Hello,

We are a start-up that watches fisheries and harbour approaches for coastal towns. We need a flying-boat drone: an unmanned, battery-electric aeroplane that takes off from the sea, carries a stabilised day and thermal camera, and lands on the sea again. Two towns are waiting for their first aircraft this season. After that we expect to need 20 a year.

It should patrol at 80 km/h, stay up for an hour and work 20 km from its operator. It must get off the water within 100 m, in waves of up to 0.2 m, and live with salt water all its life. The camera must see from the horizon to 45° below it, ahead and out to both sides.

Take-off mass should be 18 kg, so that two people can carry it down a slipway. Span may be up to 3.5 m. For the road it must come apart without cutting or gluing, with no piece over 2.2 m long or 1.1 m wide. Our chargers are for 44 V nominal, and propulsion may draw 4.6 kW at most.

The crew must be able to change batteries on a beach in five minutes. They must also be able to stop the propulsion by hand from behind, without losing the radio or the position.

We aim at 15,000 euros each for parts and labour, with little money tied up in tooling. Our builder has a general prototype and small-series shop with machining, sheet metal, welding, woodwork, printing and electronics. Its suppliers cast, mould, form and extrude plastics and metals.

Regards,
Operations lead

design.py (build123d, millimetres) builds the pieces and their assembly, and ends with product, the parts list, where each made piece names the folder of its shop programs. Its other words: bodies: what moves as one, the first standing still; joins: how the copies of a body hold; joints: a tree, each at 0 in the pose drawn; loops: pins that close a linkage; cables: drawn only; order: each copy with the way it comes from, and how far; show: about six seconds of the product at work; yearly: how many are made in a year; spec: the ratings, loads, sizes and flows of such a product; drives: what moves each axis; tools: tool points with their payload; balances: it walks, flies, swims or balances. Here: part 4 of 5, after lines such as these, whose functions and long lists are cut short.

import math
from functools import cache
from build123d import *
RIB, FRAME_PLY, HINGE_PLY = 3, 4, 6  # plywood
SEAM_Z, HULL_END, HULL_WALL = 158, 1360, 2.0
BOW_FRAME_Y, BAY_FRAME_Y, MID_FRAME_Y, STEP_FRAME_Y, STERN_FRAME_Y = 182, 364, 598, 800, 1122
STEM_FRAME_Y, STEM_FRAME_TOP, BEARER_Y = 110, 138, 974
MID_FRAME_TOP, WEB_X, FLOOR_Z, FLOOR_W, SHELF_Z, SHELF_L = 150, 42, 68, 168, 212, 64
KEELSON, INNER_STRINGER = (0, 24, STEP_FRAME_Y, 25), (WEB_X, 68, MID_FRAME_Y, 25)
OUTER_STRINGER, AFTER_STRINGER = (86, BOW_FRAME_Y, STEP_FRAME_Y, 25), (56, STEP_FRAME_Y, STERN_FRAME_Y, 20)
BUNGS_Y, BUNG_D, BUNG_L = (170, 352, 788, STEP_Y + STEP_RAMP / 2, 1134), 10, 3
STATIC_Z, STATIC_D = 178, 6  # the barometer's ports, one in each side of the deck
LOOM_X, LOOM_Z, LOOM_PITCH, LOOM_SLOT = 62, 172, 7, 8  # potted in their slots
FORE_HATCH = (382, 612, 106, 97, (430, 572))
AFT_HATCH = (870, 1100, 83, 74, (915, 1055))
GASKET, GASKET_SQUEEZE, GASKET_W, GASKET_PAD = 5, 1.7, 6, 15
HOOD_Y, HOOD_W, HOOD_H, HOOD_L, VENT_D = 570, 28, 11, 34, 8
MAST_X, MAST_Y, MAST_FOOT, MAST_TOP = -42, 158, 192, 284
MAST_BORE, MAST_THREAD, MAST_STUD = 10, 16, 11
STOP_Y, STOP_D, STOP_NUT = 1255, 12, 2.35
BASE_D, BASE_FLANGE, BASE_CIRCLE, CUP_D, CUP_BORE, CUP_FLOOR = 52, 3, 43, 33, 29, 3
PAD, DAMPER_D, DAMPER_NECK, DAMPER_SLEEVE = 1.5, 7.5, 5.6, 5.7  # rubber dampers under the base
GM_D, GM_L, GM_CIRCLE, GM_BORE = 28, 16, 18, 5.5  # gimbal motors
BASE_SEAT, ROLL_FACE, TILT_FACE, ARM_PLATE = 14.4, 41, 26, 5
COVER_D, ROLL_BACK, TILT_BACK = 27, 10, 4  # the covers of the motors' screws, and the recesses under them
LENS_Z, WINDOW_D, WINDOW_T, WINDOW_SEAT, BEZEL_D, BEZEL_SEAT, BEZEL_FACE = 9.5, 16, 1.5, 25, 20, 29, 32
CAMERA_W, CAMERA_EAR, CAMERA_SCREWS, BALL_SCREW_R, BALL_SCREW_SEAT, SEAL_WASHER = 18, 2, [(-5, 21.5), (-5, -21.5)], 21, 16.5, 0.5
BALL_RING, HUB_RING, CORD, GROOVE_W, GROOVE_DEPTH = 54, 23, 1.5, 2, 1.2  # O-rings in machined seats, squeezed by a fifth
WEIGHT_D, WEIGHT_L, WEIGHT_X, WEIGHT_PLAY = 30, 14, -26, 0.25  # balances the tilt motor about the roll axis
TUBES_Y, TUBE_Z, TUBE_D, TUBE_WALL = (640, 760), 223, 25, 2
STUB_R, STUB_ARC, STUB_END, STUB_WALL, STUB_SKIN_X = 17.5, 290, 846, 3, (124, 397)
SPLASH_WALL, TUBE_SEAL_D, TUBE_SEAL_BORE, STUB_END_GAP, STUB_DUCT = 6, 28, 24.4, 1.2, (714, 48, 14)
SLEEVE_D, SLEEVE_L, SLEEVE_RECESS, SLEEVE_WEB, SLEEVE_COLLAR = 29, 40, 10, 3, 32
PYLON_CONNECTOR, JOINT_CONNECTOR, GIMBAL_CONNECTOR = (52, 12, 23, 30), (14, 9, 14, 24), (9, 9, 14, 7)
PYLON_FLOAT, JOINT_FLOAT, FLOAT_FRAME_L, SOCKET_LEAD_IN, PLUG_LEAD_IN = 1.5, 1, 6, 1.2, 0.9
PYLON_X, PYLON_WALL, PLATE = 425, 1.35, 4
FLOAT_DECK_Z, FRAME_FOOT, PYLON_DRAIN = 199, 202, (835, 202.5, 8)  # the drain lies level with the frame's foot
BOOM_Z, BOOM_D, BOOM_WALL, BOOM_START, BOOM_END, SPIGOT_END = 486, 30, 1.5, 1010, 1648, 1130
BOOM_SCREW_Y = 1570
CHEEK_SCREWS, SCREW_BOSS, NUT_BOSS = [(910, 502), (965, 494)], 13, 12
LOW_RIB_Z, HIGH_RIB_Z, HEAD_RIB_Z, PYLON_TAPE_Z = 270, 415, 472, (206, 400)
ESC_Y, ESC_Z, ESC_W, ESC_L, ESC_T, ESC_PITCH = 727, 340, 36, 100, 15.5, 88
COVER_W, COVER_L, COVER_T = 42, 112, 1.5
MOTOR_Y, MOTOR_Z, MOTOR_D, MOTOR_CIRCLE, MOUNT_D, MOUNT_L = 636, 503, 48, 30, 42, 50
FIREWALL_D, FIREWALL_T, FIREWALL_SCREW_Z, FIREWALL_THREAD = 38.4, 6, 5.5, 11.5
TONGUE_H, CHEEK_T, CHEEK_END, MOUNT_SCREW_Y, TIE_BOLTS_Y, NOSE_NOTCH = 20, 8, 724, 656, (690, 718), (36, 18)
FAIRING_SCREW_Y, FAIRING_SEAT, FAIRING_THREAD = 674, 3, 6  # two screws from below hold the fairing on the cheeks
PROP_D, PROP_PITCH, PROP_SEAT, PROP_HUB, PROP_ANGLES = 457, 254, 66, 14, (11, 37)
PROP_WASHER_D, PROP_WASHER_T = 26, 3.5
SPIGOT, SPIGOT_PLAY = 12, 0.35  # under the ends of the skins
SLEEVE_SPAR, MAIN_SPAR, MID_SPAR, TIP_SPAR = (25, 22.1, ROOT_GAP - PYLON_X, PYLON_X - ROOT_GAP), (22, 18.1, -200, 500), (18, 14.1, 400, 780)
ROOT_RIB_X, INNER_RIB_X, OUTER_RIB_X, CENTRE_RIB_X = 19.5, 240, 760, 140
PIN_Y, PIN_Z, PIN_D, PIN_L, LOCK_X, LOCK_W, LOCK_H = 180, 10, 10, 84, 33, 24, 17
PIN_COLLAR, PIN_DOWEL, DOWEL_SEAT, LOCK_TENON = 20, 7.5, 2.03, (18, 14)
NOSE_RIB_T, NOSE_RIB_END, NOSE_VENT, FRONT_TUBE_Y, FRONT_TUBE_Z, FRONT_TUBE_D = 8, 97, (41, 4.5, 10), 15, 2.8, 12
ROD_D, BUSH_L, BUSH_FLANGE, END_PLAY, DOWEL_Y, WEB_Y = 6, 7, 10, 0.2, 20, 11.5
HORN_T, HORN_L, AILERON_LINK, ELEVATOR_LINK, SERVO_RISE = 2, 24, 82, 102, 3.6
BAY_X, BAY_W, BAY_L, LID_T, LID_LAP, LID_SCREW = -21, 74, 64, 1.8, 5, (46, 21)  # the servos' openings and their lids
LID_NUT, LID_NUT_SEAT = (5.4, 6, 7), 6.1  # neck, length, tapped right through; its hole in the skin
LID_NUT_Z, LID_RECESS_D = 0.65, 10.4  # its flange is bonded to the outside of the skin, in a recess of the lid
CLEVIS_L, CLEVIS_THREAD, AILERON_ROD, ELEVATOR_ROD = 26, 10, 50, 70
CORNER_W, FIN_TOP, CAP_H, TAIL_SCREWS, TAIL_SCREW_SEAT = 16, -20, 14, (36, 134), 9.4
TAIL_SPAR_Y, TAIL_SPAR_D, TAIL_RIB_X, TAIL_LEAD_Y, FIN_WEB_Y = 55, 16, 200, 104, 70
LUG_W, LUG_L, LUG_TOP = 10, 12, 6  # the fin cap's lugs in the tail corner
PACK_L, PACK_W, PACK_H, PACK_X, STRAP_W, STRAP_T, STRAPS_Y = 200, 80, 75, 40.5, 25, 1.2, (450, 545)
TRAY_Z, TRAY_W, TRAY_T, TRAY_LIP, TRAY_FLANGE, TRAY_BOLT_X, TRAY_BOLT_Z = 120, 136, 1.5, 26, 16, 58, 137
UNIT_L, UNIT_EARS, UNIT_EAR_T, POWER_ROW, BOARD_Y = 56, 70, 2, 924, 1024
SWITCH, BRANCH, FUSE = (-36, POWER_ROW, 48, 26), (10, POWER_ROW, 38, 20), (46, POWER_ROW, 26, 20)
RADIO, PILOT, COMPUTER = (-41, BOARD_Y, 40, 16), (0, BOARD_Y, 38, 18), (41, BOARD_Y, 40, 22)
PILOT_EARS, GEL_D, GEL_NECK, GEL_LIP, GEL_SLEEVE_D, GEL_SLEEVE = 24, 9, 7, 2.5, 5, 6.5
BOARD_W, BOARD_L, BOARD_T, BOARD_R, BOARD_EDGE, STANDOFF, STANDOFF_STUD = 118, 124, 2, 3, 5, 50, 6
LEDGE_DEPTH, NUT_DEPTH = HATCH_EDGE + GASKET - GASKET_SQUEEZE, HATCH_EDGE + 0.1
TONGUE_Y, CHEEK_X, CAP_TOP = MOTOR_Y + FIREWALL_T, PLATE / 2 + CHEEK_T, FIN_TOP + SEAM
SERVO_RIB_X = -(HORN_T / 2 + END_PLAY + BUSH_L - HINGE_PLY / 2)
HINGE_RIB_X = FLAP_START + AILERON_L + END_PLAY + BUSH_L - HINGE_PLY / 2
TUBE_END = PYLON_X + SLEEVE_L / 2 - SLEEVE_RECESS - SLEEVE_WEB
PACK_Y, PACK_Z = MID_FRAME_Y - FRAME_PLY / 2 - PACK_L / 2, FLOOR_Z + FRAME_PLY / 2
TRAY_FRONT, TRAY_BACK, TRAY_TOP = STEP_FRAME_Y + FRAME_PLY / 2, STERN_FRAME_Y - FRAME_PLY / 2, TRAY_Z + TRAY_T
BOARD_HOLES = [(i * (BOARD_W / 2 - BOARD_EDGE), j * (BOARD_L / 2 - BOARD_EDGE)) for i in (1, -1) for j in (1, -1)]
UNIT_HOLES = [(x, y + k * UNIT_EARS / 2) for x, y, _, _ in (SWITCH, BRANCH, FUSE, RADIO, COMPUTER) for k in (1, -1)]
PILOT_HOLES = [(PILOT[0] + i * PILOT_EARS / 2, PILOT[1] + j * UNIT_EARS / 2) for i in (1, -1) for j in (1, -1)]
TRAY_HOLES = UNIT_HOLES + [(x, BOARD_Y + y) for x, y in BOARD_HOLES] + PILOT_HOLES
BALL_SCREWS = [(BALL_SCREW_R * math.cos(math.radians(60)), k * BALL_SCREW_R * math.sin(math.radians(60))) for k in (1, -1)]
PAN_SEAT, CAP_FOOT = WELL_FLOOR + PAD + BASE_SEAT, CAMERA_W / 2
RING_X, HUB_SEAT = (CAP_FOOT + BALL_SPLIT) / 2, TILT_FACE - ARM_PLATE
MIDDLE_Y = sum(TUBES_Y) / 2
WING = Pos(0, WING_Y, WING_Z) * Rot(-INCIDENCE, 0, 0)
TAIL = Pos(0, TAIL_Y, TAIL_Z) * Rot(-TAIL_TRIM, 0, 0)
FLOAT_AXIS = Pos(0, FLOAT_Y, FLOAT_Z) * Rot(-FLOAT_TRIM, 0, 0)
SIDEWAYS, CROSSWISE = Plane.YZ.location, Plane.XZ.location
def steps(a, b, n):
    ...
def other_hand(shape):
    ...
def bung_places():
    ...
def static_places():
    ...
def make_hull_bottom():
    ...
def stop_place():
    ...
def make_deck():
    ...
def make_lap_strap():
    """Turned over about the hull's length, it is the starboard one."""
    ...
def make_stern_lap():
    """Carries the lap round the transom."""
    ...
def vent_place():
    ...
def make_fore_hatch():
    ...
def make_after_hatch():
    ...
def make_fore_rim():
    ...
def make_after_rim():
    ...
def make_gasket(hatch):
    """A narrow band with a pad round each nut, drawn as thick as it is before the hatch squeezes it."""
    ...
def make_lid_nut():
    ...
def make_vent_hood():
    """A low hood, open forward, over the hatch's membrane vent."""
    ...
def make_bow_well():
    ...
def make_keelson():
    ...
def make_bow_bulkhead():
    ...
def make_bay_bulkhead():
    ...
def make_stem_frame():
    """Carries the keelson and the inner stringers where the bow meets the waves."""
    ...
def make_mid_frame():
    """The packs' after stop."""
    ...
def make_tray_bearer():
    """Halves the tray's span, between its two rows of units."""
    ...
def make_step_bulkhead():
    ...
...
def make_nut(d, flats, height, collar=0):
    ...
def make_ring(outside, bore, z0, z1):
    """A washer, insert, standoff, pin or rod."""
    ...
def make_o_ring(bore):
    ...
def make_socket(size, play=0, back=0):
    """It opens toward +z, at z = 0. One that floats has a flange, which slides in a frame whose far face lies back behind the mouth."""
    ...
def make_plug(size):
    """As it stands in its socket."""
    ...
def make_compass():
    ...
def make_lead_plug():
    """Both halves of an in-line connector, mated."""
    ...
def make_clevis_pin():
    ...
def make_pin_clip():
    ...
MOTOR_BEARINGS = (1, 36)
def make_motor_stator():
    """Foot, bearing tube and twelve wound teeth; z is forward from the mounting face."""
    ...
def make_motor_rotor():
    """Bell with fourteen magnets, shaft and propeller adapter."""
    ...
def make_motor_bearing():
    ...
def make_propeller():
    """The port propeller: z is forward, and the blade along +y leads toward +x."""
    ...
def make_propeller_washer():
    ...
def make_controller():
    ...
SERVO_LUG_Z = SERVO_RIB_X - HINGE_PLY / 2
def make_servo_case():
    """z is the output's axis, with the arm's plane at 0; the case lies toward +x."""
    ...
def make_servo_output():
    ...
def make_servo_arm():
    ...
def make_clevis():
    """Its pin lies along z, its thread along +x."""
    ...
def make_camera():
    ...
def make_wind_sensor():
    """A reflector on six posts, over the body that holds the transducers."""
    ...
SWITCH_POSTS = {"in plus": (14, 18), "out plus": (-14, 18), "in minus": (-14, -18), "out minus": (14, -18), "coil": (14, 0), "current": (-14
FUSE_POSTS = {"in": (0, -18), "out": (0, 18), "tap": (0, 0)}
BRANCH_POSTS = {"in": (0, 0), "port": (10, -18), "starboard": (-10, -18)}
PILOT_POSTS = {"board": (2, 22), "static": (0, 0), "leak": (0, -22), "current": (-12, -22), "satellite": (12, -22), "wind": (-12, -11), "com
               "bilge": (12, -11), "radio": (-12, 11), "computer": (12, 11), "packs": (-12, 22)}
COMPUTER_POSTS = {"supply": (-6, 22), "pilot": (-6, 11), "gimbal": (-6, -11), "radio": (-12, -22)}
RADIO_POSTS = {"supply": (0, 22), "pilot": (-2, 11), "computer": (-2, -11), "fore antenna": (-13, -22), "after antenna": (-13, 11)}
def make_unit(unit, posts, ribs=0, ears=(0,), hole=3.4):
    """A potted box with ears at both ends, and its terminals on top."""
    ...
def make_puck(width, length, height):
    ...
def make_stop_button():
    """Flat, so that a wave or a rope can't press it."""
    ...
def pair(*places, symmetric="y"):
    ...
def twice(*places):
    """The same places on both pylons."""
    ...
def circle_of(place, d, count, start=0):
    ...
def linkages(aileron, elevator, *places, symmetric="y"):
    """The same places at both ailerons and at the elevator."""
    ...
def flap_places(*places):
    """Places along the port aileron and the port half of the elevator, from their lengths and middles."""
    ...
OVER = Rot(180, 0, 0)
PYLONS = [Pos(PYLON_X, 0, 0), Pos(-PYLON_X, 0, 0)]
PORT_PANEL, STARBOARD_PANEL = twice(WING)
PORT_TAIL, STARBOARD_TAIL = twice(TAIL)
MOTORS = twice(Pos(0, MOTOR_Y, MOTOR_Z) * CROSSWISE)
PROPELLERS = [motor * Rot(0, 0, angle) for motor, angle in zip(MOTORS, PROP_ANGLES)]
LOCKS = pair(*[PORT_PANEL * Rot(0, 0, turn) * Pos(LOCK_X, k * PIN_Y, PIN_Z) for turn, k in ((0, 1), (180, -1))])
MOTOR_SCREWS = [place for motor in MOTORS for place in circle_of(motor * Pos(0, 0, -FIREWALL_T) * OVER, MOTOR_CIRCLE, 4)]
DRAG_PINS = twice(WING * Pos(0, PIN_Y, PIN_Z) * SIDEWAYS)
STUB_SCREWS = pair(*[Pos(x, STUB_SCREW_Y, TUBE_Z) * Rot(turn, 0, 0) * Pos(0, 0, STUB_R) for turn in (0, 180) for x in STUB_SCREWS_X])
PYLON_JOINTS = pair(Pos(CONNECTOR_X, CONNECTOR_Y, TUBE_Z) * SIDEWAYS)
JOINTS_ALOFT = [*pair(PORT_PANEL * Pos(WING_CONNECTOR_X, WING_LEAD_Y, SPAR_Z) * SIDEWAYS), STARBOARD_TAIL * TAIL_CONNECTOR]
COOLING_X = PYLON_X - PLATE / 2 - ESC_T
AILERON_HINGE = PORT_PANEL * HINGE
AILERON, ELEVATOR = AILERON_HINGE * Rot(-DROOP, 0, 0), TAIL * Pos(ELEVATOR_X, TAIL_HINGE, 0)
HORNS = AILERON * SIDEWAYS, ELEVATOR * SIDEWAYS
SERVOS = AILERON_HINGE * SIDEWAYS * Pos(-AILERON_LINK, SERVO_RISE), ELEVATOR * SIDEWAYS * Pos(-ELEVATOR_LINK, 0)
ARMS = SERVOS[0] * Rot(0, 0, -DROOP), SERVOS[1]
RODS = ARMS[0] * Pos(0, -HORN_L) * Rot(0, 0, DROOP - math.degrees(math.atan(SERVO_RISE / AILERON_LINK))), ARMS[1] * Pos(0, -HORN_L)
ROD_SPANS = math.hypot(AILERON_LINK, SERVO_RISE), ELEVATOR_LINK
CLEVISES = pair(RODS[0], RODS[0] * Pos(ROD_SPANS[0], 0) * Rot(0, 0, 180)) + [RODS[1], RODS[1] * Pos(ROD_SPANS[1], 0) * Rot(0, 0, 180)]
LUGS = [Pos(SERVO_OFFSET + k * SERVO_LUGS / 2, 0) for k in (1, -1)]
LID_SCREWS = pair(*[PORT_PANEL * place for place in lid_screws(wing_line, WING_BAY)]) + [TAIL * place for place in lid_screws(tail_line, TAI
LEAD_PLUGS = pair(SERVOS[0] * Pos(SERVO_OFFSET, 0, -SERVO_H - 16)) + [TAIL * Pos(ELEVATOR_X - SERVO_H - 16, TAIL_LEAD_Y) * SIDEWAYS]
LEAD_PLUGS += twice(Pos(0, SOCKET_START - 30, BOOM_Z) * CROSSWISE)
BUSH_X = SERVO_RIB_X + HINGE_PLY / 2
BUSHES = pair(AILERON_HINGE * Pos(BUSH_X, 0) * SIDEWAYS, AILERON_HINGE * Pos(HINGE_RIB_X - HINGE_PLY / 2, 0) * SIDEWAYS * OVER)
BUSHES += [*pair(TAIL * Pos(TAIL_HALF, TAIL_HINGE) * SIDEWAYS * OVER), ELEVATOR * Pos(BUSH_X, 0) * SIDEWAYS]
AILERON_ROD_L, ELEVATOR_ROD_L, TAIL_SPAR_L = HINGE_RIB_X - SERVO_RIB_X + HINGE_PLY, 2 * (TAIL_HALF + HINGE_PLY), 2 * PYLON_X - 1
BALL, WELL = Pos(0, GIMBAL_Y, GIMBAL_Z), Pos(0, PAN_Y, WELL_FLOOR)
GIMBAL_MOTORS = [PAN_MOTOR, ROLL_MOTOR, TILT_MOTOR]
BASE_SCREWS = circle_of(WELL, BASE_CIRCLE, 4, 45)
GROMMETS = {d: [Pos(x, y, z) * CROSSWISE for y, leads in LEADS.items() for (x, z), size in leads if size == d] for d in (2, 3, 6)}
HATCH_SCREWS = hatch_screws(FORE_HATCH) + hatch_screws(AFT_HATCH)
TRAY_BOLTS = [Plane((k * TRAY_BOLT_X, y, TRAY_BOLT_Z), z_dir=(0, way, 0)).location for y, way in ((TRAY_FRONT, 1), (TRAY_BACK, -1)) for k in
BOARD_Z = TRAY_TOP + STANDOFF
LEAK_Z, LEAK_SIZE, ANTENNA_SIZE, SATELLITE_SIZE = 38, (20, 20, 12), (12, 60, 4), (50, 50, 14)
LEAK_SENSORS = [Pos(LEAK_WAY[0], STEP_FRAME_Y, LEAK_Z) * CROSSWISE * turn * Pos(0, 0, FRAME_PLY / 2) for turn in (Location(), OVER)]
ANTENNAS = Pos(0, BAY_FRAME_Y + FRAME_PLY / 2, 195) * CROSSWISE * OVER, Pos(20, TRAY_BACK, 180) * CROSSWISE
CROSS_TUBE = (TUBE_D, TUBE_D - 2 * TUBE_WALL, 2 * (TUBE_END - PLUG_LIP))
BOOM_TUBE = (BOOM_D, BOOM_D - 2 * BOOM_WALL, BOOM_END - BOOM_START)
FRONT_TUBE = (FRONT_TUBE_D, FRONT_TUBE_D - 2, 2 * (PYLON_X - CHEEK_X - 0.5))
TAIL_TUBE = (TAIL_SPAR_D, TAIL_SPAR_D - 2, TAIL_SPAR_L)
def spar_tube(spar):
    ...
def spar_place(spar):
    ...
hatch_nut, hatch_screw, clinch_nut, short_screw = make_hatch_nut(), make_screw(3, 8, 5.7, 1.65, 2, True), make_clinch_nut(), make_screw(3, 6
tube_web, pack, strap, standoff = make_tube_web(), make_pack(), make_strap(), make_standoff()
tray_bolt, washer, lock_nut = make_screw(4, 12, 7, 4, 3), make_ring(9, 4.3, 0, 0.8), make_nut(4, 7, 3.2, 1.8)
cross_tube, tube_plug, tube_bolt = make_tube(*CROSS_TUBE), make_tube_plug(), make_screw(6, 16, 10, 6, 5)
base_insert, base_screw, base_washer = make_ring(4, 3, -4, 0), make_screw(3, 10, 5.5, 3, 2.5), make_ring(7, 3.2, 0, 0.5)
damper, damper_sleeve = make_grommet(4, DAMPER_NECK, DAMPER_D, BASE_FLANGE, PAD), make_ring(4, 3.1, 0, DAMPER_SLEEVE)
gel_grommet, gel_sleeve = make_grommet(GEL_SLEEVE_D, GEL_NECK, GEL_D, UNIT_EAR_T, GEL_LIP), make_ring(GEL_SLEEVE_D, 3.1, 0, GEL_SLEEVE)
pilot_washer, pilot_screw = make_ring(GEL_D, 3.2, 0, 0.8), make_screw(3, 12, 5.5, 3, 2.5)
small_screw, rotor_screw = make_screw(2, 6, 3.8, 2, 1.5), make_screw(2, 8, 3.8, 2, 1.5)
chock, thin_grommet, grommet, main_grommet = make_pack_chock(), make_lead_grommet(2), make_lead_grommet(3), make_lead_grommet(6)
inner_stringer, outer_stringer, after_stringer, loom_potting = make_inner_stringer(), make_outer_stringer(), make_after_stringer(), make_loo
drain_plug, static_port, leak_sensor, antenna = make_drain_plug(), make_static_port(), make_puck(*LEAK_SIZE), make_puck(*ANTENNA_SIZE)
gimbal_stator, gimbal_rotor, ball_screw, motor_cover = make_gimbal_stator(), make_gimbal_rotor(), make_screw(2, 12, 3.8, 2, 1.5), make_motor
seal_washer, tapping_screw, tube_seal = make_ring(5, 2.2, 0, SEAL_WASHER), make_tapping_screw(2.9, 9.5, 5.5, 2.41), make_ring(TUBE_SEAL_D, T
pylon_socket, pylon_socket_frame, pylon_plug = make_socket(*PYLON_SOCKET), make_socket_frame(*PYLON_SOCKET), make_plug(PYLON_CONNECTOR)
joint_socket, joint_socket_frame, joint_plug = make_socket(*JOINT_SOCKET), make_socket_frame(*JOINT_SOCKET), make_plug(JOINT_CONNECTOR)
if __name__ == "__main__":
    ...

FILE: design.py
    pylon_frame, sleeve, drag_pin, boom = make_pylon_frame(), make_pylon_sleeve(), make_drag_pin(), make_boom()
    screw_cheek, nut_cheek, insert, cheek_screw = make_screw_cheek(), make_nut_cheek(), make_ring(5, 4, -8, 0), make_screw(4, 25, 7.6, 2.2, 2.5, True)
    controller, cooling_plate, cooling_screw = make_controller(), make_cooling_plate(), make_screw(3, 20, 5.7, 1.65, 2, True)
    low_rib, high_rib, head_rib, float_deck, collar = make_low_pylon_rib(), make_high_pylon_rib(), make_head_pylon_rib(), make_float_deck(), make_boom_collar()
    float_foam, pour_plug, nose_tape, tail_tape = make_float_foam(), make_pour_plug(), make_pylon_tape(0, 0.3), make_pylon_tape(math.pi, 0.42)
    fin_web, fin_cap, fin_socket, fin_foam = make_fin_web(), make_fin_cap(), make_fin_socket(), make_fin_foam()
    mount, stator, rotor, bearing, motor_screw = make_motor_mount(), make_motor_stator(), make_motor_rotor(), make_motor_bearing(), make_screw(4, 12, 7, 4, 3)
    firewall, outer_cheek, inner_cheek = make_firewall(), make_outer_mount_cheek(), make_inner_mount_cheek()
    firewall_screw, mount_bolt = make_countersunk_screw(4, 16, 2.5), make_screw(4, 20, 7, 4, 3)
    nose_rib, tie_bolt, fairing_screw = make_nose_rib(), make_screw(4, 30, 7, 4, 3), make_screw(3, 8, 5.5, 3, 2.5)
    propeller_washer, propeller_nut = make_propeller_washer(), make_nut(8, 13, 6.8, 2.4)
    main_spar, mid_spar, tip_spar = (make_tube(*spar_tube(spar)) for spar in (MAIN_SPAR, MID_SPAR, TIP_SPAR))
    centre_rib, root_rib, inner_rib, servo_ribs, outer_rib, hinge_rib = make_centre_rib(), make_root_rib(), make_inner_rib(), make_servo_rib(), make_outer_rib(), make_hinge_rib()
    aileron_web, lock_block, lock_screw = make_aileron_web(), make_lock_block(), make_screw(4, 12, 7.6, 2.2, 2.5, True)
    aileron_skin, elevator_skin, flap_rib, horn, bush, dowel = make_aileron_skin(), make_elevator_skin(), make_flap_rib(), make_horn(), make_hinge_bush(), make_ring(2, 0, 0, 6)
    aileron_rod, aileron_pushrod, clevis, jam_nut = make_tube(ROD_D, 0, AILERON_ROD_L), make_ring(3, 0, -AILERON_ROD, 0), make_clevis(), make_nut(3, 5.5, 2.4)
    servo_case, servo_output, servo_arm = make_servo_case(), make_servo_output(), make_servo_arm()
    servo_screw, servo_washer, servo_nut, arm_screw = make_screw(2.5, 12, 4.5, 2.5, 2), make_ring(6, 2.7, 0, 0.5), make_nut(2.5, 5, 2, 0.75), make_screw(2.5, 6, 4.5, 2.5, 2)
    lid_nut, lid_screw, lead_plug, clevis_pin, pin_clip = make_lid_nut(), make_screw(3, 6, 5.7, 1.65, 2, True), make_lead_plug(), make_clevis_pin(), make_pin_clip()
    tail_rib, tail_web, stub_skin, stub_foam = make_tail_rib(), make_tail_web(), make_stub_skin(), make_stub_foam()
    skins_at = flap_places(lambda length: Location(), lambda length: Rot(0, 180, 0))
    ribs_at = flap_places(*[lambda length, k=k: Pos(k * (length - RIB), 0) * SIDEWAYS for k in steps(-0.5, 0.5, 3)])

    assembly = Compound(children=[
        Location() * make_hull_bottom(),  # Hull bottom-1
        Location() * make_deck(),  # Deck-1
        Pos(0, STEM_FRAME_Y, 0) * CROSSWISE * make_stem_frame(),  # Stem frame-1
        Pos(0, BOW_FRAME_Y, 0) * CROSSWISE * make_bow_bulkhead(),  # Bow bulkhead-1
        Pos(0, BAY_FRAME_Y, 0) * CROSSWISE * make_bay_bulkhead(),  # Bay bulkhead-1
        Pos(0, MID_FRAME_Y, 0) * CROSSWISE * make_mid_frame(),  # Mid frame-1
        Pos(0, STEP_FRAME_Y, 0) * CROSSWISE * make_step_bulkhead(),  # Step bulkhead-1
        Pos(0, BEARER_Y, 0) * CROSSWISE * make_tray_bearer(),  # Tray bearer-1
        Pos(0, STERN_FRAME_Y, 0) * CROSSWISE * make_stern_bulkhead(),  # Stern bulkhead-1
        *[Pos(k * WEB_X, 0, 0) * SIDEWAYS * tube_web for k in (1, -1)],  # Tube web
        SIDEWAYS * make_keelson(),  # Keelson-1
        *[Pos(k * INNER_STRINGER[0], 0, 0) * SIDEWAYS * inner_stringer for k in (1, -1)],  # Inner stringer
        *[Pos(k * OUTER_STRINGER[0], 0, 0) * SIDEWAYS * outer_stringer for k in (1, -1)],  # Outer stringer
        *[Pos(k * AFTER_STRINGER[0], 0, 0) * SIDEWAYS * after_stringer for k in (1, -1)],  # After stringer
        *[Pos(0, 0, SEAM_Z) * Rot(0, turn, 0) * make_lap_strap() for turn in (0, 180)],  # Lap strap
        Location() * make_stern_lap(),  # Stern lap-1
        *[place * drain_plug for place in bung_places()],  # Drain plug
        *[place * static_port for place in static_places()],  # Static port
        Pos(0, MIDDLE_Y, SHELF_Z) * make_antenna_shelf(),  # Antenna shelf-1
        Pos(0, 0, FLOOR_Z) * make_battery_floor(),  # Battery floor-1
        *[Pos(k * PACK_X, CHOCK_Y, PACK_Z) * SIDEWAYS * chock for k in (1, -1)],  # Pack chock
        *[place * thin_grommet for place in GROMMETS[2]],  # Thin grommet
        *[place * grommet for place in GROMMETS[3]],  # Grommet
        *[place * main_grommet for place in GROMMETS[6]],  # Main grommet
        *[Pos(k * LOOM_X, STEP_FRAME_Y, 0) * CROSSWISE * loom_potting for k in (1, -1)],  # Loom potting
        *[Pos(k * PACK_X, PACK_Y, PACK_Z) * pack for k in (1, -1)],  # Battery pack
        *[Pos(0, y, PACK_Z - FRAME_PLY) * strap for y in STRAPS_Y],  # Battery strap
        Location() * make_fore_rim(),  # Fore rim-1
        Location() * make_after_rim(),  # After rim-1
        Location() * make_gasket(FORE_HATCH),  # Fore gasket-1
        Location() * make_gasket(AFT_HATCH),  # After gasket-1
        Location() * make_fore_hatch(),  # Fore hatch-1
        Location() * make_after_hatch(),  # After hatch-1
        *[place * Pos(0, 0, -NUT_DEPTH) * hatch_nut for place in HATCH_SCREWS],  # Hatch nut
        *[place * hatch_screw for place in HATCH_SCREWS],  # Hatch screw
        vent_place() * make_ring(VENT_D + 5, 0, 0, 0.4),  # Vent membrane-1
        vent_place() * Pos(0, -HOOD_L / 3, 0) * make_vent_hood(),  # Vent hood-1
        stop_place() * make_stop_button(),  # Stop button-1
        stop_place() * Pos(0, 0, -STOP_NUT) * OVER * make_nut(STOP_D, 14, 2.5),  # Stop nut-1
        Pos(MAST_X, MAST_Y, MAST_FOOT) * make_mast_step(),  # Mast step-1
        Pos(MAST_X, MAST_Y, MAST_FOOT) * make_mast(),  # Mast-1
        Pos(MAST_X, MAST_Y, MAST_TOP) * make_wind_sensor(),  # Wind sensor-1

        Pos(0, (TRAY_FRONT + TRAY_BACK) / 2, TRAY_Z) * make_avionics_tray(),  # Avionics tray-1
        *[place * Pos(0, 0, TRAY_T) * tray_bolt for place in TRAY_BOLTS],  # Tray bolt
        *[place * OVER * Pos(0, 0, FRAME_PLY) * washer for place in TRAY_BOLTS],  # Tray washer
        *[place * OVER * Pos(0, 0, FRAME_PLY + 0.8) * lock_nut for place in TRAY_BOLTS],  # Tray nut
        *[Pos(x, y, TRAY_Z) * OVER * clinch_nut for x, y in TRAY_HOLES],  # Clinch nut
        *[Pos(x, y, TRAY_TOP + UNIT_EAR_T) * short_screw for x, y in UNIT_HOLES],  # Unit screw
        Pos(*SWITCH[:2], TRAY_TOP) * make_unit(SWITCH, SWITCH_POSTS),  # Contactor-1
        Pos(*RADIO[:2], TRAY_TOP) * make_unit(RADIO, RADIO_POSTS, 5),  # Radio-1
        Pos(*FUSE[:2], TRAY_TOP) * make_unit(FUSE, FUSE_POSTS),  # Main fuse-1
        Pos(*BRANCH[:2], TRAY_TOP) * make_unit(BRANCH, BRANCH_POSTS),  # Motor fuses-1
        Pos(*PILOT[:2], TRAY_TOP + GEL_LIP) * make_unit(PILOT, PILOT_POSTS, 0, (PILOT_EARS / 2, -PILOT_EARS / 2), GEL_NECK),  # Autopilot-1
        *[Pos(x, y, TRAY_TOP + GEL_LIP + UNIT_EAR_T / 2) * gel_grommet for x, y in PILOT_HOLES],  # Gel grommet
        *[Pos(x, y, TRAY_TOP) * gel_sleeve for x, y in PILOT_HOLES],  # Gel sleeve
        *[Pos(x, y, TRAY_TOP + GEL_SLEEVE) * pilot_washer for x, y in PILOT_HOLES],  # Pilot washer
        *[Pos(x, y, TRAY_TOP + GEL_SLEEVE + 0.8) * pilot_screw for x, y in PILOT_HOLES],  # Pilot screw
        Pos(*COMPUTER[:2], TRAY_TOP) * make_unit(COMPUTER, COMPUTER_POSTS, 5),  # Tracking computer-1
        *[Pos(x, BOARD_Y + y, TRAY_TOP) * standoff for x, y in BOARD_HOLES],  # Standoff
        Pos(0, BOARD_Y, BOARD_Z) * make_power_board(),  # Power board-1
        *[Pos(x, BOARD_Y + y, BOARD_Z + BOARD_T) * short_screw for x, y in BOARD_HOLES],  # Board screw
        Pos(0, MIDDLE_Y, SHELF_Z + FRAME_PLY / 2) * make_puck(*SATELLITE_SIZE),  # Satellite receiver-1
        *[place * leak_sensor for place in LEAK_SENSORS],  # Leak sensor
        *[place * antenna for place in ANTENNAS],  # Radio antenna

        Location() * make_bow_well(),  # Bow well-1
        *[place * base_insert for place in BASE_SCREWS],  # Well insert
        *[place * Pos(0, 0, PAD + BASE_FLANGE / 2) * damper for place in BASE_SCREWS],  # Gimbal damper
        *[place * damper_sleeve for place in BASE_SCREWS],  # Damper sleeve
        WELL * make_socket(GIMBAL_CONNECTOR),  # Gimbal socket-1
        WELL * make_plug(GIMBAL_CONNECTOR),  # Gimbal plug-1
        WELL * Pos(0, 0, PAD) * make_gimbal_base(),  # Gimbal base-1
        *[place * Pos(0, 0, DAMPER_SLEEVE) * base_washer for place in BASE_SCREWS],  # Base washer
        *[place * Pos(0, 0, DAMPER_SLEEVE + 0.5) * base_screw for place in BASE_SCREWS],  # Base screw
        *[BALL * motor.location * gimbal_stator for motor in GIMBAL_MOTORS],  # Gimbal stator
        *[BALL * motor.location * gimbal_rotor for motor in GIMBAL_MOTORS],  # Gimbal rotor
        *[place * small_screw for motor in GIMBAL_MOTORS for place in circle_of(BALL * behind(motor).location, GM_CIRCLE, 3)],  # Stator screw
        *[place * rotor_screw for motor in GIMBAL_MOTORS for place in circle_of(BALL * motor.offset(GM_L + ARM_PLATE).location, GM_CIRCLE, 3)],  # Rotor screw
        BALL * make_pan_arm(),  # Pan arm-1
        BALL * make_roll_arm(),  # Roll arm-1
        *[BALL * place * motor_cover for place in (cover_place(ROLL_MOTOR, ROLL_BACK), cover_place(TILT_MOTOR, TILT_BACK))],  # Motor cover
        BALL * make_ball_cap(),  # Ball cap-1
        BALL * make_ball_shell(),  # Ball shell-1
        BALL * make_camera(),  # Camera-1
        BALL * window_place(1, WINDOW_SEAT) * make_ring(WINDOW_D, 0, 0, WINDOW_T),  # Window-1
        BALL * window_place(1, BEZEL_SEAT) * make_bezel(),  # Bezel-1
        BALL * window_place(-1, WINDOW_SEAT) * make_ring(WINDOW_D, 0, 0, 1),  # Thermal window-1
        BALL * Pos(WEIGHT_X, 0, 0) * SIDEWAYS * make_balance_weight(),  # Balance weight-1
        BALL * Pos(RING_X, 0, 0) * SIDEWAYS * make_o_ring(BALL_RING),  # Ball seal-1
        BALL * Pos(TILT_FACE - GROOVE_DEPTH + CORD / 2, 0, 0) * SIDEWAYS * make_o_ring(HUB_RING),  # Hub seal-1
        BALL * Pos(TILT_FACE, 0, 0) * SIDEWAYS * make_ring(GM_BORE + 1, 1.2, -ARM_PLATE, 0),  # Ball potting-1
        *[BALL * Pos(CAP_FOOT - CAMERA_EAR, y, z) * SIDEWAYS * OVER * small_screw for y, z in CAMERA_SCREWS],  # Camera screw
        *[BALL * Pos(BALL_SCREW_SEAT, y, z) * SIDEWAYS * seal_washer for y, z in BALL_SCREWS],  # Seal washer
        *[BALL * Pos(BALL_SCREW_SEAT + SEAL_WASHER, y, z) * SIDEWAYS * ball_screw for y, z in BALL_SCREWS],  # Ball screw

        *[Pos(0, y, TUBE_Z) * SIDEWAYS * cross_tube for y in TUBES_Y],  # Cross tube
        *[place * tube_plug for place in pair(*[Pos(TUBE_END, y, TUBE_Z) * SIDEWAYS for y in TUBES_Y])],  # Tube plug
        *[place * tube_bolt for place in pair(*[Pos(TUBE_END + SLEEVE_WEB, y, TUBE_Z) * SIDEWAYS for y in TUBES_Y])],  # Tube bolt
        Location() * make_port_stub_root(),  # Port stub root-1
        Location() * make_port_stub_end(),  # Port stub end-1
        Location() * make_starboard_stub_root(),  # Starboard stub root-1
        Location() * make_starboard_stub_end(),  # Starboard stub end-1
        Location() * make_root_fillet(),  # Port root fillet-1
        Location() * other_hand(make_root_fillet()),  # Starboard root fillet-1
        *[Pos(k * sum(STUB_SKIN_X) / 2, 0, TUBE_Z) * Rot(0, turn, 0) * stub_skin for k in (1, -1) for turn in (0, 180)],  # Stub skin
        *[Pos(k * sum(STUB_SKIN_X) / 2, 0, TUBE_Z) * stub_foam for k in (1, -1)],  # Stub foam
        *[place * tapping_screw for place in STUB_SCREWS],  # Stub screw
        *[place * tube_seal for place in pair(*[Pos(STUB_SKIN_X[1] - SPIGOT, y, TUBE_Z) * SIDEWAYS for y in TUBES_Y])],  # Tube seal
        *[place * pylon_socket for place in PYLON_JOINTS],  # Pylon socket
        *[place * pylon_socket_frame for place in PYLON_JOINTS],  # Pylon socket frame
        *[place * pylon_plug for place in PYLON_JOINTS],  # Pylon plug
        *[place * joint_socket for place in JOINTS_ALOFT],  # Joint socket
        *[place * joint_socket_frame for place in JOINTS_ALOFT],  # Joint socket frame
        *[place * joint_plug for place in JOINTS_ALOFT],  # Joint plug

        *[place * pylon_frame for place in twice(SIDEWAYS)],  # Pylon frame
        *[place * sleeve for place in pair(*[Pos(PYLON_X, y, TUBE_Z) * SIDEWAYS for y in TUBES_Y])],  # Pylon sleeve
        *[place * drag_pin for place in DRAG_PINS],  # Drag pin
        *[place * Pos(PIN_DOWEL, 0, -PLATE / 2) * dowel for place in DRAG_PINS],  # Collar dowel
        *[place * screw_cheek for place in twice(SIDEWAYS)],  # Screw cheek
        *[place * nut_cheek for place in twice(SIDEWAYS)],  # Nut cheek
        *[place * insert for place in twice(*[Pos(-NUT_BOSS, y, z) * SIDEWAYS * OVER for y, z in CHEEK_SCREWS])],  # Cheek insert
        *[place * cheek_screw for place in twice(*[Pos(SCREW_BOSS, y, z) * SIDEWAYS for y, z in CHEEK_SCREWS])],  # Cheek screw
        *[place * boom for place in twice(Pos(0, (BOOM_START + BOOM_END) / 2, BOOM_Z) * CROSSWISE)],  # Boom
        *[place * controller for place in pair(Pos(COOLING_X + ESC_T / 2, ESC_Y, ESC_Z) * SIDEWAYS)],  # Motor controller
        *[place * cooling_plate for place in pair(Pos(COOLING_X - COVER_T / 2, ESC_Y, ESC_Z) * SIDEWAYS)],  # Cooling plate
        *[place * cooling_screw for place in pair(*[Pos(COOLING_X - COVER_T, y, z) * SIDEWAYS * OVER for y, z, _ in FRAME_THREADS])],  # Cooling screw
        *[place * low_rib for place in twice(*[Pos(0, 0, LOW_RIB_Z) * Rot(0, turn, 0) for turn in (0, 180)])],  # Low pylon rib
        *[place * high_rib for place in twice(*[Pos(0, 0, HIGH_RIB_Z) * Rot(0, turn, 0) for turn in (0, 180)])],  # High pylon rib
        *[place * head_rib for place in twice(*[Pos(0, 0, HEAD_RIB_Z) * Rot(0, turn, 0) for turn in (0, 180)])],  # Head pylon rib
        *[place * nose_tape for place in PYLONS],  # Leading tape
        *[place * tail_tape for place in PYLONS],  # Trailing tape
        *[place * float_foam for place in PYLONS],  # Float foam
        *[pylon * FLOAT_AXIS * Rot(0, turn, 0) * pour_plug for pylon, turn in zip(PYLONS, (180, 0))],  # Pour plug
        *[place * float_deck for place in twice(Pos(0, 0, FLOAT_DECK_Z - RIB / 2))],  # Float deck
        *[place * collar for place in PYLONS],  # Boom collar
        PYLONS[0] * make_port_outer_shell(),  # Port outer shell-1
        PYLONS[0] * make_port_inner_shell(),  # Port inner shell-1
        PYLONS[1] * make_starboard_inner_shell(),  # Starboard inner shell-1
        PYLONS[1] * make_starboard_outer_shell(),  # Starboard outer shell-1

        *[place * mount for place in PYLONS],  # Motor mount
        *[place * Pos(0, 0, -FIREWALL_T / 2) * firewall for place in MOTORS],  # Firewall
        *[place * Pos(x, y, -0.12) * firewall_screw for place in MOTORS for x, y in FIREWALL_SCREWS],  # Firewall screw
        *[place * outer_cheek for place in pair(Pos(PYLON_X + CHEEK_X - CHEEK_T / 2, 0, MOTOR_Z) * SIDEWAYS, symmetric="z")],  # Outer mount cheek
        *[place * inner_cheek for place in pair(Pos(PYLON_X - CHEEK_X + CHEEK_T / 2, 0, MOTOR_Z) * SIDEWAYS, symmetric="z")],  # Inner mount cheek
        *[place * mount_bolt for place in pair(Pos(PYLON_X + CHEEK_X, MOUNT_SCREW_Y, MOTOR_Z) * SIDEWAYS)],  # Mount screw
        *[place * tie_bolt for place in pair(*[Pos(PYLON_X + CHEEK_X, y, MOTOR_Z) * SIDEWAYS for y in TIE_BOLTS_Y])],  # Tie bolt
        *[place * fairing_screw for place in twice(*[Pos(k * (PLATE + CHEEK_T) / 2, FAIRING_SCREW_Y, MOTOR_Z - TONGUE_H / 2 - FAIRING_SEAT) * OVER for k in (1, -1)])],  # Fairing screw
        *[place * Rot(0, 0, 45) * stator for place in MOTORS],  # Motor stator
        *[place * rotor for place in PROPELLERS],  # Motor rotor
        *[place * Pos(0, 0, z) * bearing for place in MOTORS for z in MOTOR_BEARINGS],  # Motor bearing
        *[place * motor_screw for place in MOTOR_SCREWS],  # Motor screw
        PROPELLERS[0] * Pos(0, 0, PROP_SEAT) * make_propeller(),  # Port propeller-1
        PROPELLERS[1] * Pos(0, 0, PROP_SEAT) * other_hand(make_propeller()),  # Starboard propeller-1
        *[place * Pos(0, 0, PROP_SEAT + PROP_HUB) * propeller_washer for place in PROPELLERS],  # Propeller washer
        *[place * Pos(0, 0, PROP_SEAT + PROP_HUB + PROP_WASHER_T) * propeller_nut for place in PROPELLERS],  # Propeller nut

        WING * make_centre_upper_skin(),  # Centre upper skin-1
        WING * make_centre_lower_skin(),  # Centre lower skin-1
        WING * spar_place(SLEEVE_SPAR) * make_tube(*spar_tube(SLEEVE_SPAR)),  # Centre spar-1

        *[WING * Pos(k * x, 0, 0) * SIDEWAYS * centre_rib for k in (1, -1) for x in (PYLON_X - ROOT_RIB_X, CENTRE_RIB_X)],  # Centre rib
        WING * Pos(0, FRONT_TUBE_Y, FRONT_TUBE_Z) * SIDEWAYS * make_tube(*FRONT_TUBE),  # Front tube-1
        *[WING * Pos(k * (PYLON_X - CHEEK_X - NOSE_RIB_T / 2), 0, 0) * SIDEWAYS * nose_rib for k in (1, -1)],  # Nose rib
        WING * make_centre_foam(),  # Centre foam-1
        *[place * lock_block for place in LOCKS],  # Lock block
        *[place * Pos(0, 0, LOCK_H / 2) * lock_screw for place in LOCKS],  # Lock screw
        PORT_PANEL * make_port_upper_skin(),  # Port upper skin-1
        PORT_PANEL * make_port_lower_skin(),  # Port lower skin-1
        PORT_PANEL * make_port_wing_tip(),  # Port wing tip-1
        PORT_PANEL * make_port_wing_foam(),  # Port wing foam-1
        STARBOARD_PANEL * make_starboard_upper_skin(),  # Starboard upper skin-1
        STARBOARD_PANEL * make_starboard_lower_skin(),  # Starboard lower skin-1
        STARBOARD_PANEL * make_starboard_wing_tip(),  # Starboard wing tip-1
        STARBOARD_PANEL * other_hand(make_port_wing_foam()),  # Starboard wing foam-1
        *[place * main_spar for place in pair(PORT_PANEL * spar_place(MAIN_SPAR))],  # Main spar
        *[place * mid_spar for place in pair(PORT_PANEL * spar_place(MID_SPAR))],  # Mid spar
        *[place * tip_spar for place in pair(PORT_PANEL * spar_place(TIP_SPAR))],  # Tip spar
        *[place * root_rib for place in pair(PORT_PANEL * Pos(ROOT_RIB_X, 0, 0) * SIDEWAYS, symmetric="z")],  # Root rib
        *[place * inner_rib for place in pair(PORT_PANEL * Pos(INNER_RIB_X, 0, 0) * SIDEWAYS, symmetric="z")],  # Inner rib
        *[place * outer_rib for place in pair(PORT_PANEL * Pos(OUTER_RIB_X, 0, 0) * SIDEWAYS, symmetric="z")],  # Outer rib
        *[place * servo_ribs for place in pair(AILERON_HINGE * Pos(SERVO_RIB_X, 0, 0) * SIDEWAYS, symmetric="z")],  # Servo rib
        *[place * hinge_rib for place in pair(AILERON_HINGE * Pos(HINGE_RIB_X, 0, 0) * SIDEWAYS, symmetric="z")],  # Hinge rib
        *[place * aileron_web for place in pair(AILERON_HINGE * Pos(0, -WEB_Y, 0) * CROSSWISE, symmetric="z")],  # Aileron web

        *[place * make_port_fin_shell() for place in twice(TAIL)],  # Port fin shell
        *[place * make_starboard_fin_shell() for place in twice(TAIL)],  # Starboard fin shell
        *[place * fin_web for place in twice(TAIL * Pos(0, FIN_WEB_Y, 0) * CROSSWISE)],  # Fin web
        *[place * fin_cap for place in twice(TAIL)],  # Fin cap
        *[place * fin_socket for place in twice(TAIL)],  # Fin socket
        *[place * fin_foam for place in twice(TAIL)],  # Fin foam
        *[place * tapping_screw for place in twice(Pos(0, BOOM_SCREW_Y, BOOM_Z + BOOM_D / 2))],  # Boom screw
        PORT_TAIL * TAIL_CONNECTOR * make_compass(),  # Compass-1
        *[place * insert for place in pair(*[PORT_TAIL * Pos(LUG_W / 2, y, 0) * SIDEWAYS for y in TAIL_SCREWS])],  # Fin insert
        *[place * lock_screw for place in pair(*[PORT_TAIL * Pos(TAIL_SCREW_SEAT, y, 0) * SIDEWAYS for y in TAIL_SCREWS])],  # Tail screw
        PORT_TAIL * make_port_tail_corner(),  # Port tail corner-1
        STARBOARD_TAIL * make_starboard_tail_corner(),  # Starboard tail corner-1
        TAIL * make_tail_upper_skin(),  # Tail upper skin-1
        TAIL * make_tail_lower_skin(),  # Tail lower skin-1
        TAIL * make_tail_foam(),  # Tail foam-1
        TAIL * Pos(0, TAIL_SPAR_Y, 0) * SIDEWAYS * make_tube(*TAIL_TUBE),  # Tail spar-1
        *[TAIL * Pos(k * TAIL_RIB_X, 0, 0) * SIDEWAYS * tail_rib for k in (1, -1)],  # Tail rib
        ELEVATOR * Pos(SERVO_RIB_X, 0, 0) * SIDEWAYS * make_tail_servo_rib(),  # Tail servo rib-1
        *[ELEVATOR * Pos(SERVO_RIB_X + k * (HINGE_PLY + TAIL_WEB_L) / 2, -WEB_Y, 0) * CROSSWISE * tail_web for k in (1, -1)],  # Tail web

        *[place * aileron_skin for place in pair(*skins_at[0], symmetric="x")],  # Aileron skin
        *[place * elevator_skin for place in pair(*skins_at[1], symmetric="x")],  # Elevator skin
        *[place * flap_rib for places in ribs_at for place in pair(*places)],  # Flap rib
        *[place * horn for place in linkages(*HORNS, Location(), symmetric="z")],  # Horn
        *[place * dowel for place in pair(HORNS[0] * Pos(DOWEL_Y, 0, -HORN_T / 2))],  # Horn dowel
        TAIL * Pos(0, TAIL_HINGE + DOWEL_Y, 0) * SIDEWAYS * Pos(0, 0, -8) * make_ring(2, 0, 0, 16),  # Elevator dowel-1
        *[place * aileron_rod for place in pair(HORNS[0] * Pos(0, 0, (SERVO_RIB_X + HINGE_RIB_X) / 2))],  # Aileron rod
        TAIL * Pos(0, TAIL_HINGE, 0) * SIDEWAYS * make_tube(ROD_D, 0, ELEVATOR_ROD_L),  # Elevator rod-1
        *[place * bush for place in BUSHES],  # Hinge bush
        *[place * servo_case for place in linkages(*SERVOS, Location())],  # Servo case
        *[place * servo_screw for place in linkages(*SERVOS, *[lug * Pos(0, 0, SERVO_LUG_Z - 2) * OVER for lug in LUGS])],  # Servo screw
        *[place * servo_washer for place in linkages(*SERVOS, *[lug * Pos(0, 0, BUSH_X) for lug in LUGS])],  # Servo washer
        *[place * servo_nut for place in linkages(*SERVOS, *[lug * Pos(0, 0, BUSH_X + 0.5) for lug in LUGS])],  # Servo nut
        *[place * servo_output for place in linkages(*ARMS, Location())],  # Servo output
        *[place * servo_arm for place in linkages(*ARMS, Location(), symmetric="x")],  # Servo arm
        *[place * arm_screw for place in linkages(*ARMS, Pos(0, 0, HORN_T / 2))],  # Arm screw
        *[place * clevis for place in CLEVISES],  # Clevis
        *[place * clevis_pin for place in CLEVISES],  # Clevis pin
        *[place * Pos(0, 0, -3.475) * pin_clip for place in CLEVISES],  # Pin clip
        *[place * Pos(CLEVIS_L, 0, 0) * SIDEWAYS * jam_nut for place in CLEVISES],  # Jam nut
        *[place * aileron_pushrod for place in pair(RODS[0] * Pos((ROD_SPANS[0] + AILERON_ROD) / 2, 0) * SIDEWAYS)],  # Aileron pushrod
        RODS[1] * Pos((ROD_SPANS[1] + ELEVATOR_ROD) / 2, 0) * SIDEWAYS * make_ring(3, 0, -ELEVATOR_ROD, 0),  # Elevator pushrod-1
        PORT_PANEL * make_port_servo_lid(),  # Port servo lid-1
        STARBOARD_PANEL * make_starboard_servo_lid(),  # Starboard servo lid-1
        TAIL * make_tail_servo_lid(),  # Tail servo lid-1
        *[place * Pos(0, 0, LID_NUT_Z - LID_NUT[1]) * Rot(180, 0, 0) * lid_nut for place in LID_SCREWS],  # Lid nut
        *[place * Pos(0, 0, LID_T) * lid_screw for place in LID_SCREWS],  # Lid screw
        *[place * lead_plug for place in LEAD_PLUGS],  # Lead plug
    ])


# ---------------------------------------------------------------- the product

ORANGE, BLACK, ANODISED = "#f2600f paint", "black plastic", "black anodised"


def copies(name, count=1, batch=0):
    """The names of count copies of a piece; batch 0 is to port, 1 to starboard, and 2 at the elevator."""
    return [f"{name}-{batch * count + k + 1}" for k in range(count)]


def ones(*names, batch=0):
    return [f"{name}-{batch + 1}" for name in names]


def made(material, finish, *names):
    return {name: {"folder": name.lower().replace(" ", "_"), "material": material, "finish": finish} for name in names}


def standard(size, *names, finish="stainless steel"):
    return {name: {"bought": size, "finish": finish} for name in names}


def unit(description, grams, finish=BLACK, material="ABS", threads=()):
    return {"bought": description, "material": material, "finish": finish, "grams": grams, **({"threads": list(threads)} if threads else {})}


def carbon(outside, bore, length, finish=BLACK, extra=""):
    kind = f"tube {outside} x {bore}" if bore else f"rod {outside}"
    return unit(f"carbon fibre {kind}, {length:.0f} long{extra}", round(1.55e-3 * math.pi / 4 * (outside ** 2 - bore ** 2) * length), finish, "carbon fibre")


def foam(where, litres):
    return unit(f"two-part polyurethane resin that rises rigid and closed-cell to 32 g a litre, {where}", round(32 * litres), "beige plastic", "polyurethane resin")


def tape(where, grams):
    return {**unit(f"glass tape laid in methacrylate, {where}", grams, "white fabric", "fabric"), "flexible": True}


def thread(d, pitch, start, end, male=False):
    return {"male": male, "d": d, "pitch": pitch, "from": list(start), "to": list(end)}


def tapped_circle(d, pitch, circle, count, start, z0, z1):
    return [thread(d, pitch, (p.position.X, p.position.Y, z0), (p.position.X, p.position.Y, z1)) for p in circle_of(Location(), circle, count, start)]


def at(place, x=0, y=0, z=0):
    return list((place * Pos(x, y, z)).position)


def way(place, x=0, y=0, z=0):
    return list((place * Pos(x, y, z)).position - place.position)


def joined(how, these, those):
    return [[a, b, how] for a in these for b in those]


def put(names, direction=None, travel=0):
    names = [names] if isinstance(names, str) else names
    return {"put": names, **({"from": list(direction), "travel": travel} if direction else {})}


def group(name, *steps_):
    return {"group": name, "steps": list(steps_)}


SIDES = ("port", "starboard")
SURFACES = ("port aileron", "starboard aileron", "elevator")
ABOVE, BELOW, AHEAD, ASTERN, PORT, STARBOARD = (0, 0, 1), (0, 0, -1), (0, -1, 0), (0, 1, 0), (1, 0, 0), (-1, 0, 0)
MOTOR = "brushless outrunner motor 4130, 200 rpm/V, 44 V 2300 W, with coated windings"
GIMBAL_MOTOR = "waterproof hollow-shaft gimbal motor 2208, IP67, 12 V 3 W, with lip seals and potted windings, encoder and driver"
# Where carbon meets aluminium, plies of glass keep the two apart; sleeves, spars and their screws go in with barrier paste
INSULATED, GLASS_ENDS = ", ground, with a ply of glass inside and out", ", with an outer ply of glass"
PYLON_FLOATING = f"sealed blind-mate socket that floats {PYLON_FLOAT} each way in its frame, 2 poles of 80 A and 10 of 5 A"
JOINT_FLOATING = f"sealed blind-mate socket that floats {JOINT_FLOAT} each way in its frame, 3 poles, 5 A"
SERVO = "waterproof brushless servo 15 mm, 7.4 V 2 A, 1.0 N m"

PIECES = {
    **made("ASA", ORANGE, "Hull bottom", "Deck", "Vent hood", "Bow well", "Stub skin",
           "Port outer shell", "Port inner shell", "Starboard inner shell", "Starboard outer shell", "Centre upper skin", "Centre lower skin",
           "Port upper skin", "Port lower skin", "Starboard upper skin", "Starboard lower skin", "Aileron skin",
           "Port fin shell", "Starboard fin shell", "Tail upper skin", "Tail lower skin", "Elevator skin"),
    **made("PETG", ORANGE, "Fore hatch", "After hatch", "Port stub root", "Port stub end", "Starboard stub root", "Starboard stub end", "Port wing tip", "Starboard wing tip",
           "Port tail corner", "Starboard tail corner", "Port servo lid", "Starboard servo lid", "Tail servo lid"),
    **made("PETG", "light grey plastic", "Fore rim", "After rim", "Screw cheek", "Nut cheek"),
    **made("ASA", "#f7822a plastic", "Motor mount"),
    **made("ASA", "light grey plastic", "Lap strap", "Stern lap", "Mast step", "Lock block", "Fin cap", "Fin socket", "Boom collar", "Float deck", "Low pylon rib", "High pylon rib", "Head pylon rib"),
    **made("ASA", BLACK, "Gimbal base", "Pan arm", "Roll arm"),
    **made("plywood", "plywood", "Stem frame", "Bow bulkhead", "Bay bulkhead", "Mid frame", "Step bulkhead", "Tray bearer", "Stern bulkhead", "Tube web", "Antenna shelf", "Battery floor",
           "Pack chock", "Keelson", "Inner stringer", "Outer stringer", "After stringer",
           "Centre rib", "Root rib", "Inner rib", "Outer rib", "Servo rib", "Hinge rib", "Aileron web",
           "Fin web", "Tail rib", "Tail servo rib", "Tail web", "Flap rib"),
    **made("aluminium 6061-T6", "aluminium", "Pylon frame", "Tube plug", "Drag pin", "Firewall", "Outer mount cheek", "Inner mount cheek", "Nose rib"),
    **made("brass C360", "brass", "Balance weight"),
    **made("aluminium 6061-T6", ANODISED, "Mast", "Pylon sleeve", "Ball cap", "Ball shell", "Bezel"),
    **made("aluminium 6061-T6", ORANGE, "Horn", "Cooling plate"),
    **made("aluminium 5052-H32", "aluminium", "Avionics tray"),
    **made("stainless steel 316", "stainless steel", "Hatch nut", "Lid nut"),
    **made("acetal (POM)", "white plastic", "Hinge bush"),
    **made("FR4", "green plastic", "Power board"),
    # Screws in metal threads have a lock nut, a jam nut or medium threadlocker; those of hatches, lids, wing, tail and cross tubes a nylon patch
    **standard("ISO4762 M2x6", "Stator screw", "Camera screw"), **standard("ISO4762 M2x8", "Rotor screw"), **standard("ISO4762 M2x12", "Ball screw"),
    **standard("TAPPING 2.9x9.5", "Stub screw", "Boom screw"),
    **standard(f"ORING {BALL_RING}x{CORD}", "Ball seal", finish="black rubber"), **standard(f"ORING {HUB_RING}x{CORD}", "Hub seal", finish="black rubber"),
    **standard("ISO4762 M2.5x6", "Arm screw"), **standard("ISO4762 M2.5x12", "Servo screw"), **standard("ISO10511 M2.5", "Servo nut"),
    **standard("ISO7089 M2.5", "Servo washer"), **standard("ISO7089 M3", "Base washer"), **standard("DIN6799 1.5", "Pin clip"),
    **standard("ISO4762 M3x6", "Unit screw", "Board screw"), **standard("ISO4762 M3x10", "Base screw"), **standard("ISO4032 M3", "Jam nut"),
    **standard("ISO4762 M3x8", "Fairing screw"), **standard("ISO4762 M3x12", "Pilot screw"), **standard("ISO4762 M4x30", "Tie bolt"),
    **standard("ISO7380 M3x6", "Lid screw"), **standard("ISO7380 M3x8", "Hatch screw"), **standard("ISO7380 M3x20", "Cooling screw"),
    **standard("ISO4762 M4x12", "Tray bolt", "Motor screw"), **standard("ISO4762 M4x20", "Mount screw"), **standard("ISO10642 M4x16", "Firewall screw"),
    **standard("ISO7380 M4x12", "Lock screw", "Tail screw"), **standard("ISO7380 M4x25", "Cheek screw"), **standard("ISO7089 M4", "Tray washer"),
    **standard("ISO10511 M4", "Tray nut"), **standard("ISO4762 M6x16", "Tube bolt"),
    **standard("ISO7040 M8", "Propeller nut"),
    **standard("CLINCH M3", "Clinch nut"), **standard("ISO2338 2x6", "Horn dowel", "Collar dowel"), **standard("ISO2338 2x16", "Elevator dowel"),
    **standard("INSERT M3x4", "Well insert", finish="brass"), **standard("INSERT M4x8", "Cheek insert", "Fin insert", finish="brass"),
    **standard(f"ROD M3x{AILERON_ROD}", "Aileron pushrod"), **standard(f"ROD M3x{ELEVATOR_ROD}", "Elevator pushrod"),
    "Cross tube": carbon(*CROSS_TUBE, extra=INSULATED), "Boom": carbon(*BOOM_TUBE, ORANGE, INSULATED), "Tail spar": carbon(*TAIL_TUBE),
    "Centre spar": carbon(*spar_tube(SLEEVE_SPAR), extra=GLASS_ENDS), "Front tube": carbon(*FRONT_TUBE, extra=GLASS_ENDS),
    "Main spar": carbon(*spar_tube(MAIN_SPAR), extra=INSULATED), "Mid spar": carbon(*spar_tube(MID_SPAR)),
    "Tip spar": carbon(*spar_tube(TIP_SPAR)), "Aileron rod": carbon(ROD_D, 0, AILERON_ROD_L), "Elevator rod": carbon(ROD_D, 0, ELEVATOR_ROD_L),
    "Motor stator": unit(MOTOR, 235, ANODISED, "aluminium 6061-T6", tapped_circle(4, 0.7, MOTOR_CIRCLE, 4, 45, 0, 7)),
    "Motor rotor": unit(MOTOR, 165, ANODISED, "steel C45", [thread(8, 1.25, (0, 0, PROP_SEAT + PROP_HUB - 2), (0, 0, 98), True)]),
    "Motor bearing": unit(MOTOR, 4, "stainless steel", "stainless steel 420"),
    "Port propeller": unit("propeller 18 x 10, glass-filled nylon, left-hand", 115, "grey plastic", "PA6-GF30"),
    "Starboard propeller": unit("propeller 18 x 10, glass-filled nylon, right-hand", 115, "grey plastic", "PA6-GF30"),
    "Propeller washer": unit(f"propeller washer {PROP_WASHER_D} for an 8 shaft", 3.5, ANODISED, "aluminium 6061-T6"),
    "Motor controller": unit("potted brushless speed controller 12S 80 A with an opto-isolated input", 110, ANODISED, "aluminium 6061-T6"),
    "Servo case": unit(SERVO, 34, ANODISED, "aluminium 6061-T6"),
    "Servo output": unit(SERVO, 2.5, "stainless steel", "stainless steel 304", [thread(2.5, 0.45, (0, 0, 0), (0, 0, -7))]),
    "Servo arm": unit(f"servo arm {HORN_L} mm, 25 teeth", 2, ANODISED, "aluminium 6061-T6"),
    "Clevis": unit("clevis M3 for a 2 mm pin", 2, "stainless steel", "stainless steel 304",
                   [thread(3, 0.5, (CLEVIS_L, 0, 0), (CLEVIS_L - CLEVIS_THREAD - 3, 0, 0))]),
    "Clevis pin": unit("headed clevis pin 2 x 7 with a groove for its clip", 0.25, "stainless steel", "stainless steel 304"),
    "Standoff": unit(f"hexagon spacer M3 x {STANDOFF}, male and female", 3.3, "aluminium", "aluminium 6061-T6",
                     [thread(3, 0.5, (0, 0, 0), (0, 0, -STANDOFF_STUD), True), thread(3, 0.5, (0, 0, STANDOFF), (0, 0, STANDOFF - 8))]),
    "Gimbal damper": unit(f"EPDM damping grommet {DAMPER_D} x 4 for a {BASE_FLANGE} wall", 0.15, "black rubber", "rubber EPDM"),
    "Damper sleeve": unit(f"spacer 4 x 3.1 x {DAMPER_SLEEVE}", 0.23, "stainless steel", "stainless steel 304"),
    "Gel grommet": unit(f"soft silicone gel damping grommet {GEL_D} x {GEL_SLEEVE_D} for a {UNIT_EAR_T} wall", 0.25, "blue rubber", "silicone"),
    "Gel sleeve": unit(f"spacer {GEL_SLEEVE_D} x 3.1 x {GEL_SLEEVE}", 0.6, "stainless steel", "stainless steel 304"),
    "Pilot washer": unit("large washer M3, ISO 7093", 0.35, "stainless steel", "stainless steel 304"),
    "Motor cover": unit(f"EPDM blanking plug for a {GM_CIRCLE + 6} hole", 0.7, "black rubber", "rubber EPDM"),
    **{name: unit(f"EPDM sealing grommet for a {d} lead and a {FRAME_PLY} wall", grams, "black rubber", "rubber EPDM")
       for name, d, grams in (("Thin grommet", 2, 0.16), ("Grommet", 3, 0.21), ("Main grommet", 6, 0.33))},
    "Loom potting": unit("polyurethane potting compound, loom", 1, "black rubber", "rubber"),
    "Ball potting": unit("polyurethane potting compound, camera's lead", 0.2, "black rubber", "rubber"),
    "Tube seal": unit(f"EPDM sleeve {TUBE_SEAL_D} x {SPLASH_WALL} for a {TUBE_D} tube", 1, "black rubber", "rubber EPDM"),
    "Pour plug": unit("polyurethane casting resin, float's pour hole", 0.1, ORANGE, "polyurethane resin"),
    "Seal washer": unit(f"nylon sealing washer 5 x 2.2 x {SEAL_WASHER}", 0.01, BLACK, "PA6"),
    "Centre foam": foam("centre panel", 4.8), "Tail foam": foam("tailplane", 2.65), "Fin foam": foam("fin", 0.66),
    "Stub foam": foam("stub wing", 0.9), "Float foam": foam("float", 2.2),
    **{f"{side} wing foam": foam(f"{side.lower()} panel", 3.85) for side in ("Port", "Starboard")},
    "Leading tape": tape("pylon's leading edge", 3), "Trailing tape": tape("pylon's trailing edge", 3),
    **{f"{side} root fillet": unit(f"polyurethane marine sealant, {side.lower()} stub wing", 2, ORANGE, "rubber") for side in ("Port", "Starboard")},
    "Lead plug": unit("sealed keyed in-line connector, 4 poles, 5 A", 2),
    "Pylon socket": unit(PYLON_FLOATING, 24), "Pylon socket frame": unit(PYLON_FLOATING, 5), "Pylon plug": unit("sealed blind-mate plug, 2 poles of 80 A and 10 of 5 A", 26),
    "Joint socket": unit(JOINT_FLOATING, 2), "Joint socket frame": unit(JOINT_FLOATING, 1.2), "Joint plug": unit("sealed blind-mate plug, 3 poles, 5 A", 3),
    "Gimbal socket": unit("sealed keyed socket, 8 poles, 2 A", 2), "Gimbal plug": unit("sealed keyed latching plug, 8 poles, 2 A", 2),
    "Drain plug": unit(f"low drain socket {BUNG_D} with a sealed screw bung", 0.6, "white plastic", "PA6"),
    "Static port": unit(f"static port {STATIC_D} with a membrane", 0.8, "aluminium", "aluminium 6061-T6"),
    "Gimbal stator": unit(GIMBAL_MOTOR, 22, ANODISED, "aluminium 6061-T6", tapped_circle(2, 0.4, GM_CIRCLE, 3, 0, 0, 4)),
    "Gimbal rotor": unit(GIMBAL_MOTOR, 17, ANODISED, "aluminium 6061-T6", tapped_circle(2, 0.4, GM_CIRCLE, 3, 0, GM_L, GM_L - 3.5)),
    "Camera": unit("visible and thermal camera module with inertial sensor, cooled through its mounting face, 12 V 3 W", 38, BLACK, "aluminium 6061-T6"),
    "Window": unit(f"coated optical window {WINDOW_D} x {WINDOW_T}", 1, "clear", "glass"),
    "Thermal window": unit(f"germanium window {WINDOW_D} x 1, hard coated for 8 to 14 um", 1.1, "dark grey plastic", "germanium"),
    "Wind sensor": unit("ultrasonic wind sensor 5 V 0.3 W", 100, threads=[thread(MAST_THREAD, 1.5, (0, 0, 0), (0, 0, MAST_STUD + 2))]),
    "Battery pack": unit("lithium-ion battery 22 V 24 Ah, a 6S6P pack of cells with protection, thermistor and a charge gauge on an isolated CAN bus", 2550, "blue plastic", "PVC"),
    "Battery strap": {**unit(f"hook-and-loop strap {STRAP_W} wide", 14, "black fabric", "fabric"), "flexible": True},
    "Main fuse": unit("fuse 125 A 58 V in its holder, with a tap ahead of it fused at 5 A", 50),
    "Motor fuses": unit("fuse block with two fuses 60 A 58 V", 55),
    "Contactor": unit("contactor 60 V 150 A with 12 V coil, precharge and current sensor", 125),
    "Autopilot": unit("autopilot with inertial sensors and a ported barometer, 5 V 3 W", 60),
    "Tracking computer": unit("video tracking computer 12 V 10 W", 95, ANODISED, "aluminium 6061-T6"),
    "Radio": unit("data and video radio for two antennas, 12 V 8 W", 70, "aluminium", "aluminium 6061-T6"),
    "Radio antenna": unit("omnidirectional dipole antenna 2.4 GHz", 4),
    "Satellite receiver": unit("satellite receiver with antenna, 5 V 0.5 W", 45),
    "Compass": unit("potted three-axis compass, 5 V 0.1 W", 3),
    "Leak sensor": unit("bilge water sensor 5 V", 6),
    "Stop button": unit("sealed latching stop button 12 mm, normally closed, 24 V 2 A", 12, "red plastic", threads=[thread(STOP_D, 0.75, (0, 0, -1), (0, 0, -12), True)]),
    "Stop nut": unit(f"panel nut M{STOP_D} x 0.75", 1.1, "stainless steel", "stainless steel 304", [thread(STOP_D, 0.75, (0, 0, 0), (0, 0, 2.5))]),
    "Fore gasket": unit(f"soft closed-cell EPDM foam {GASKET} thick, fore hatch", 4, "black rubber", "foam"),
    "After gasket": unit(f"soft closed-cell EPDM foam {GASKET} thick, after hatch", 3, "black rubber", "foam"),
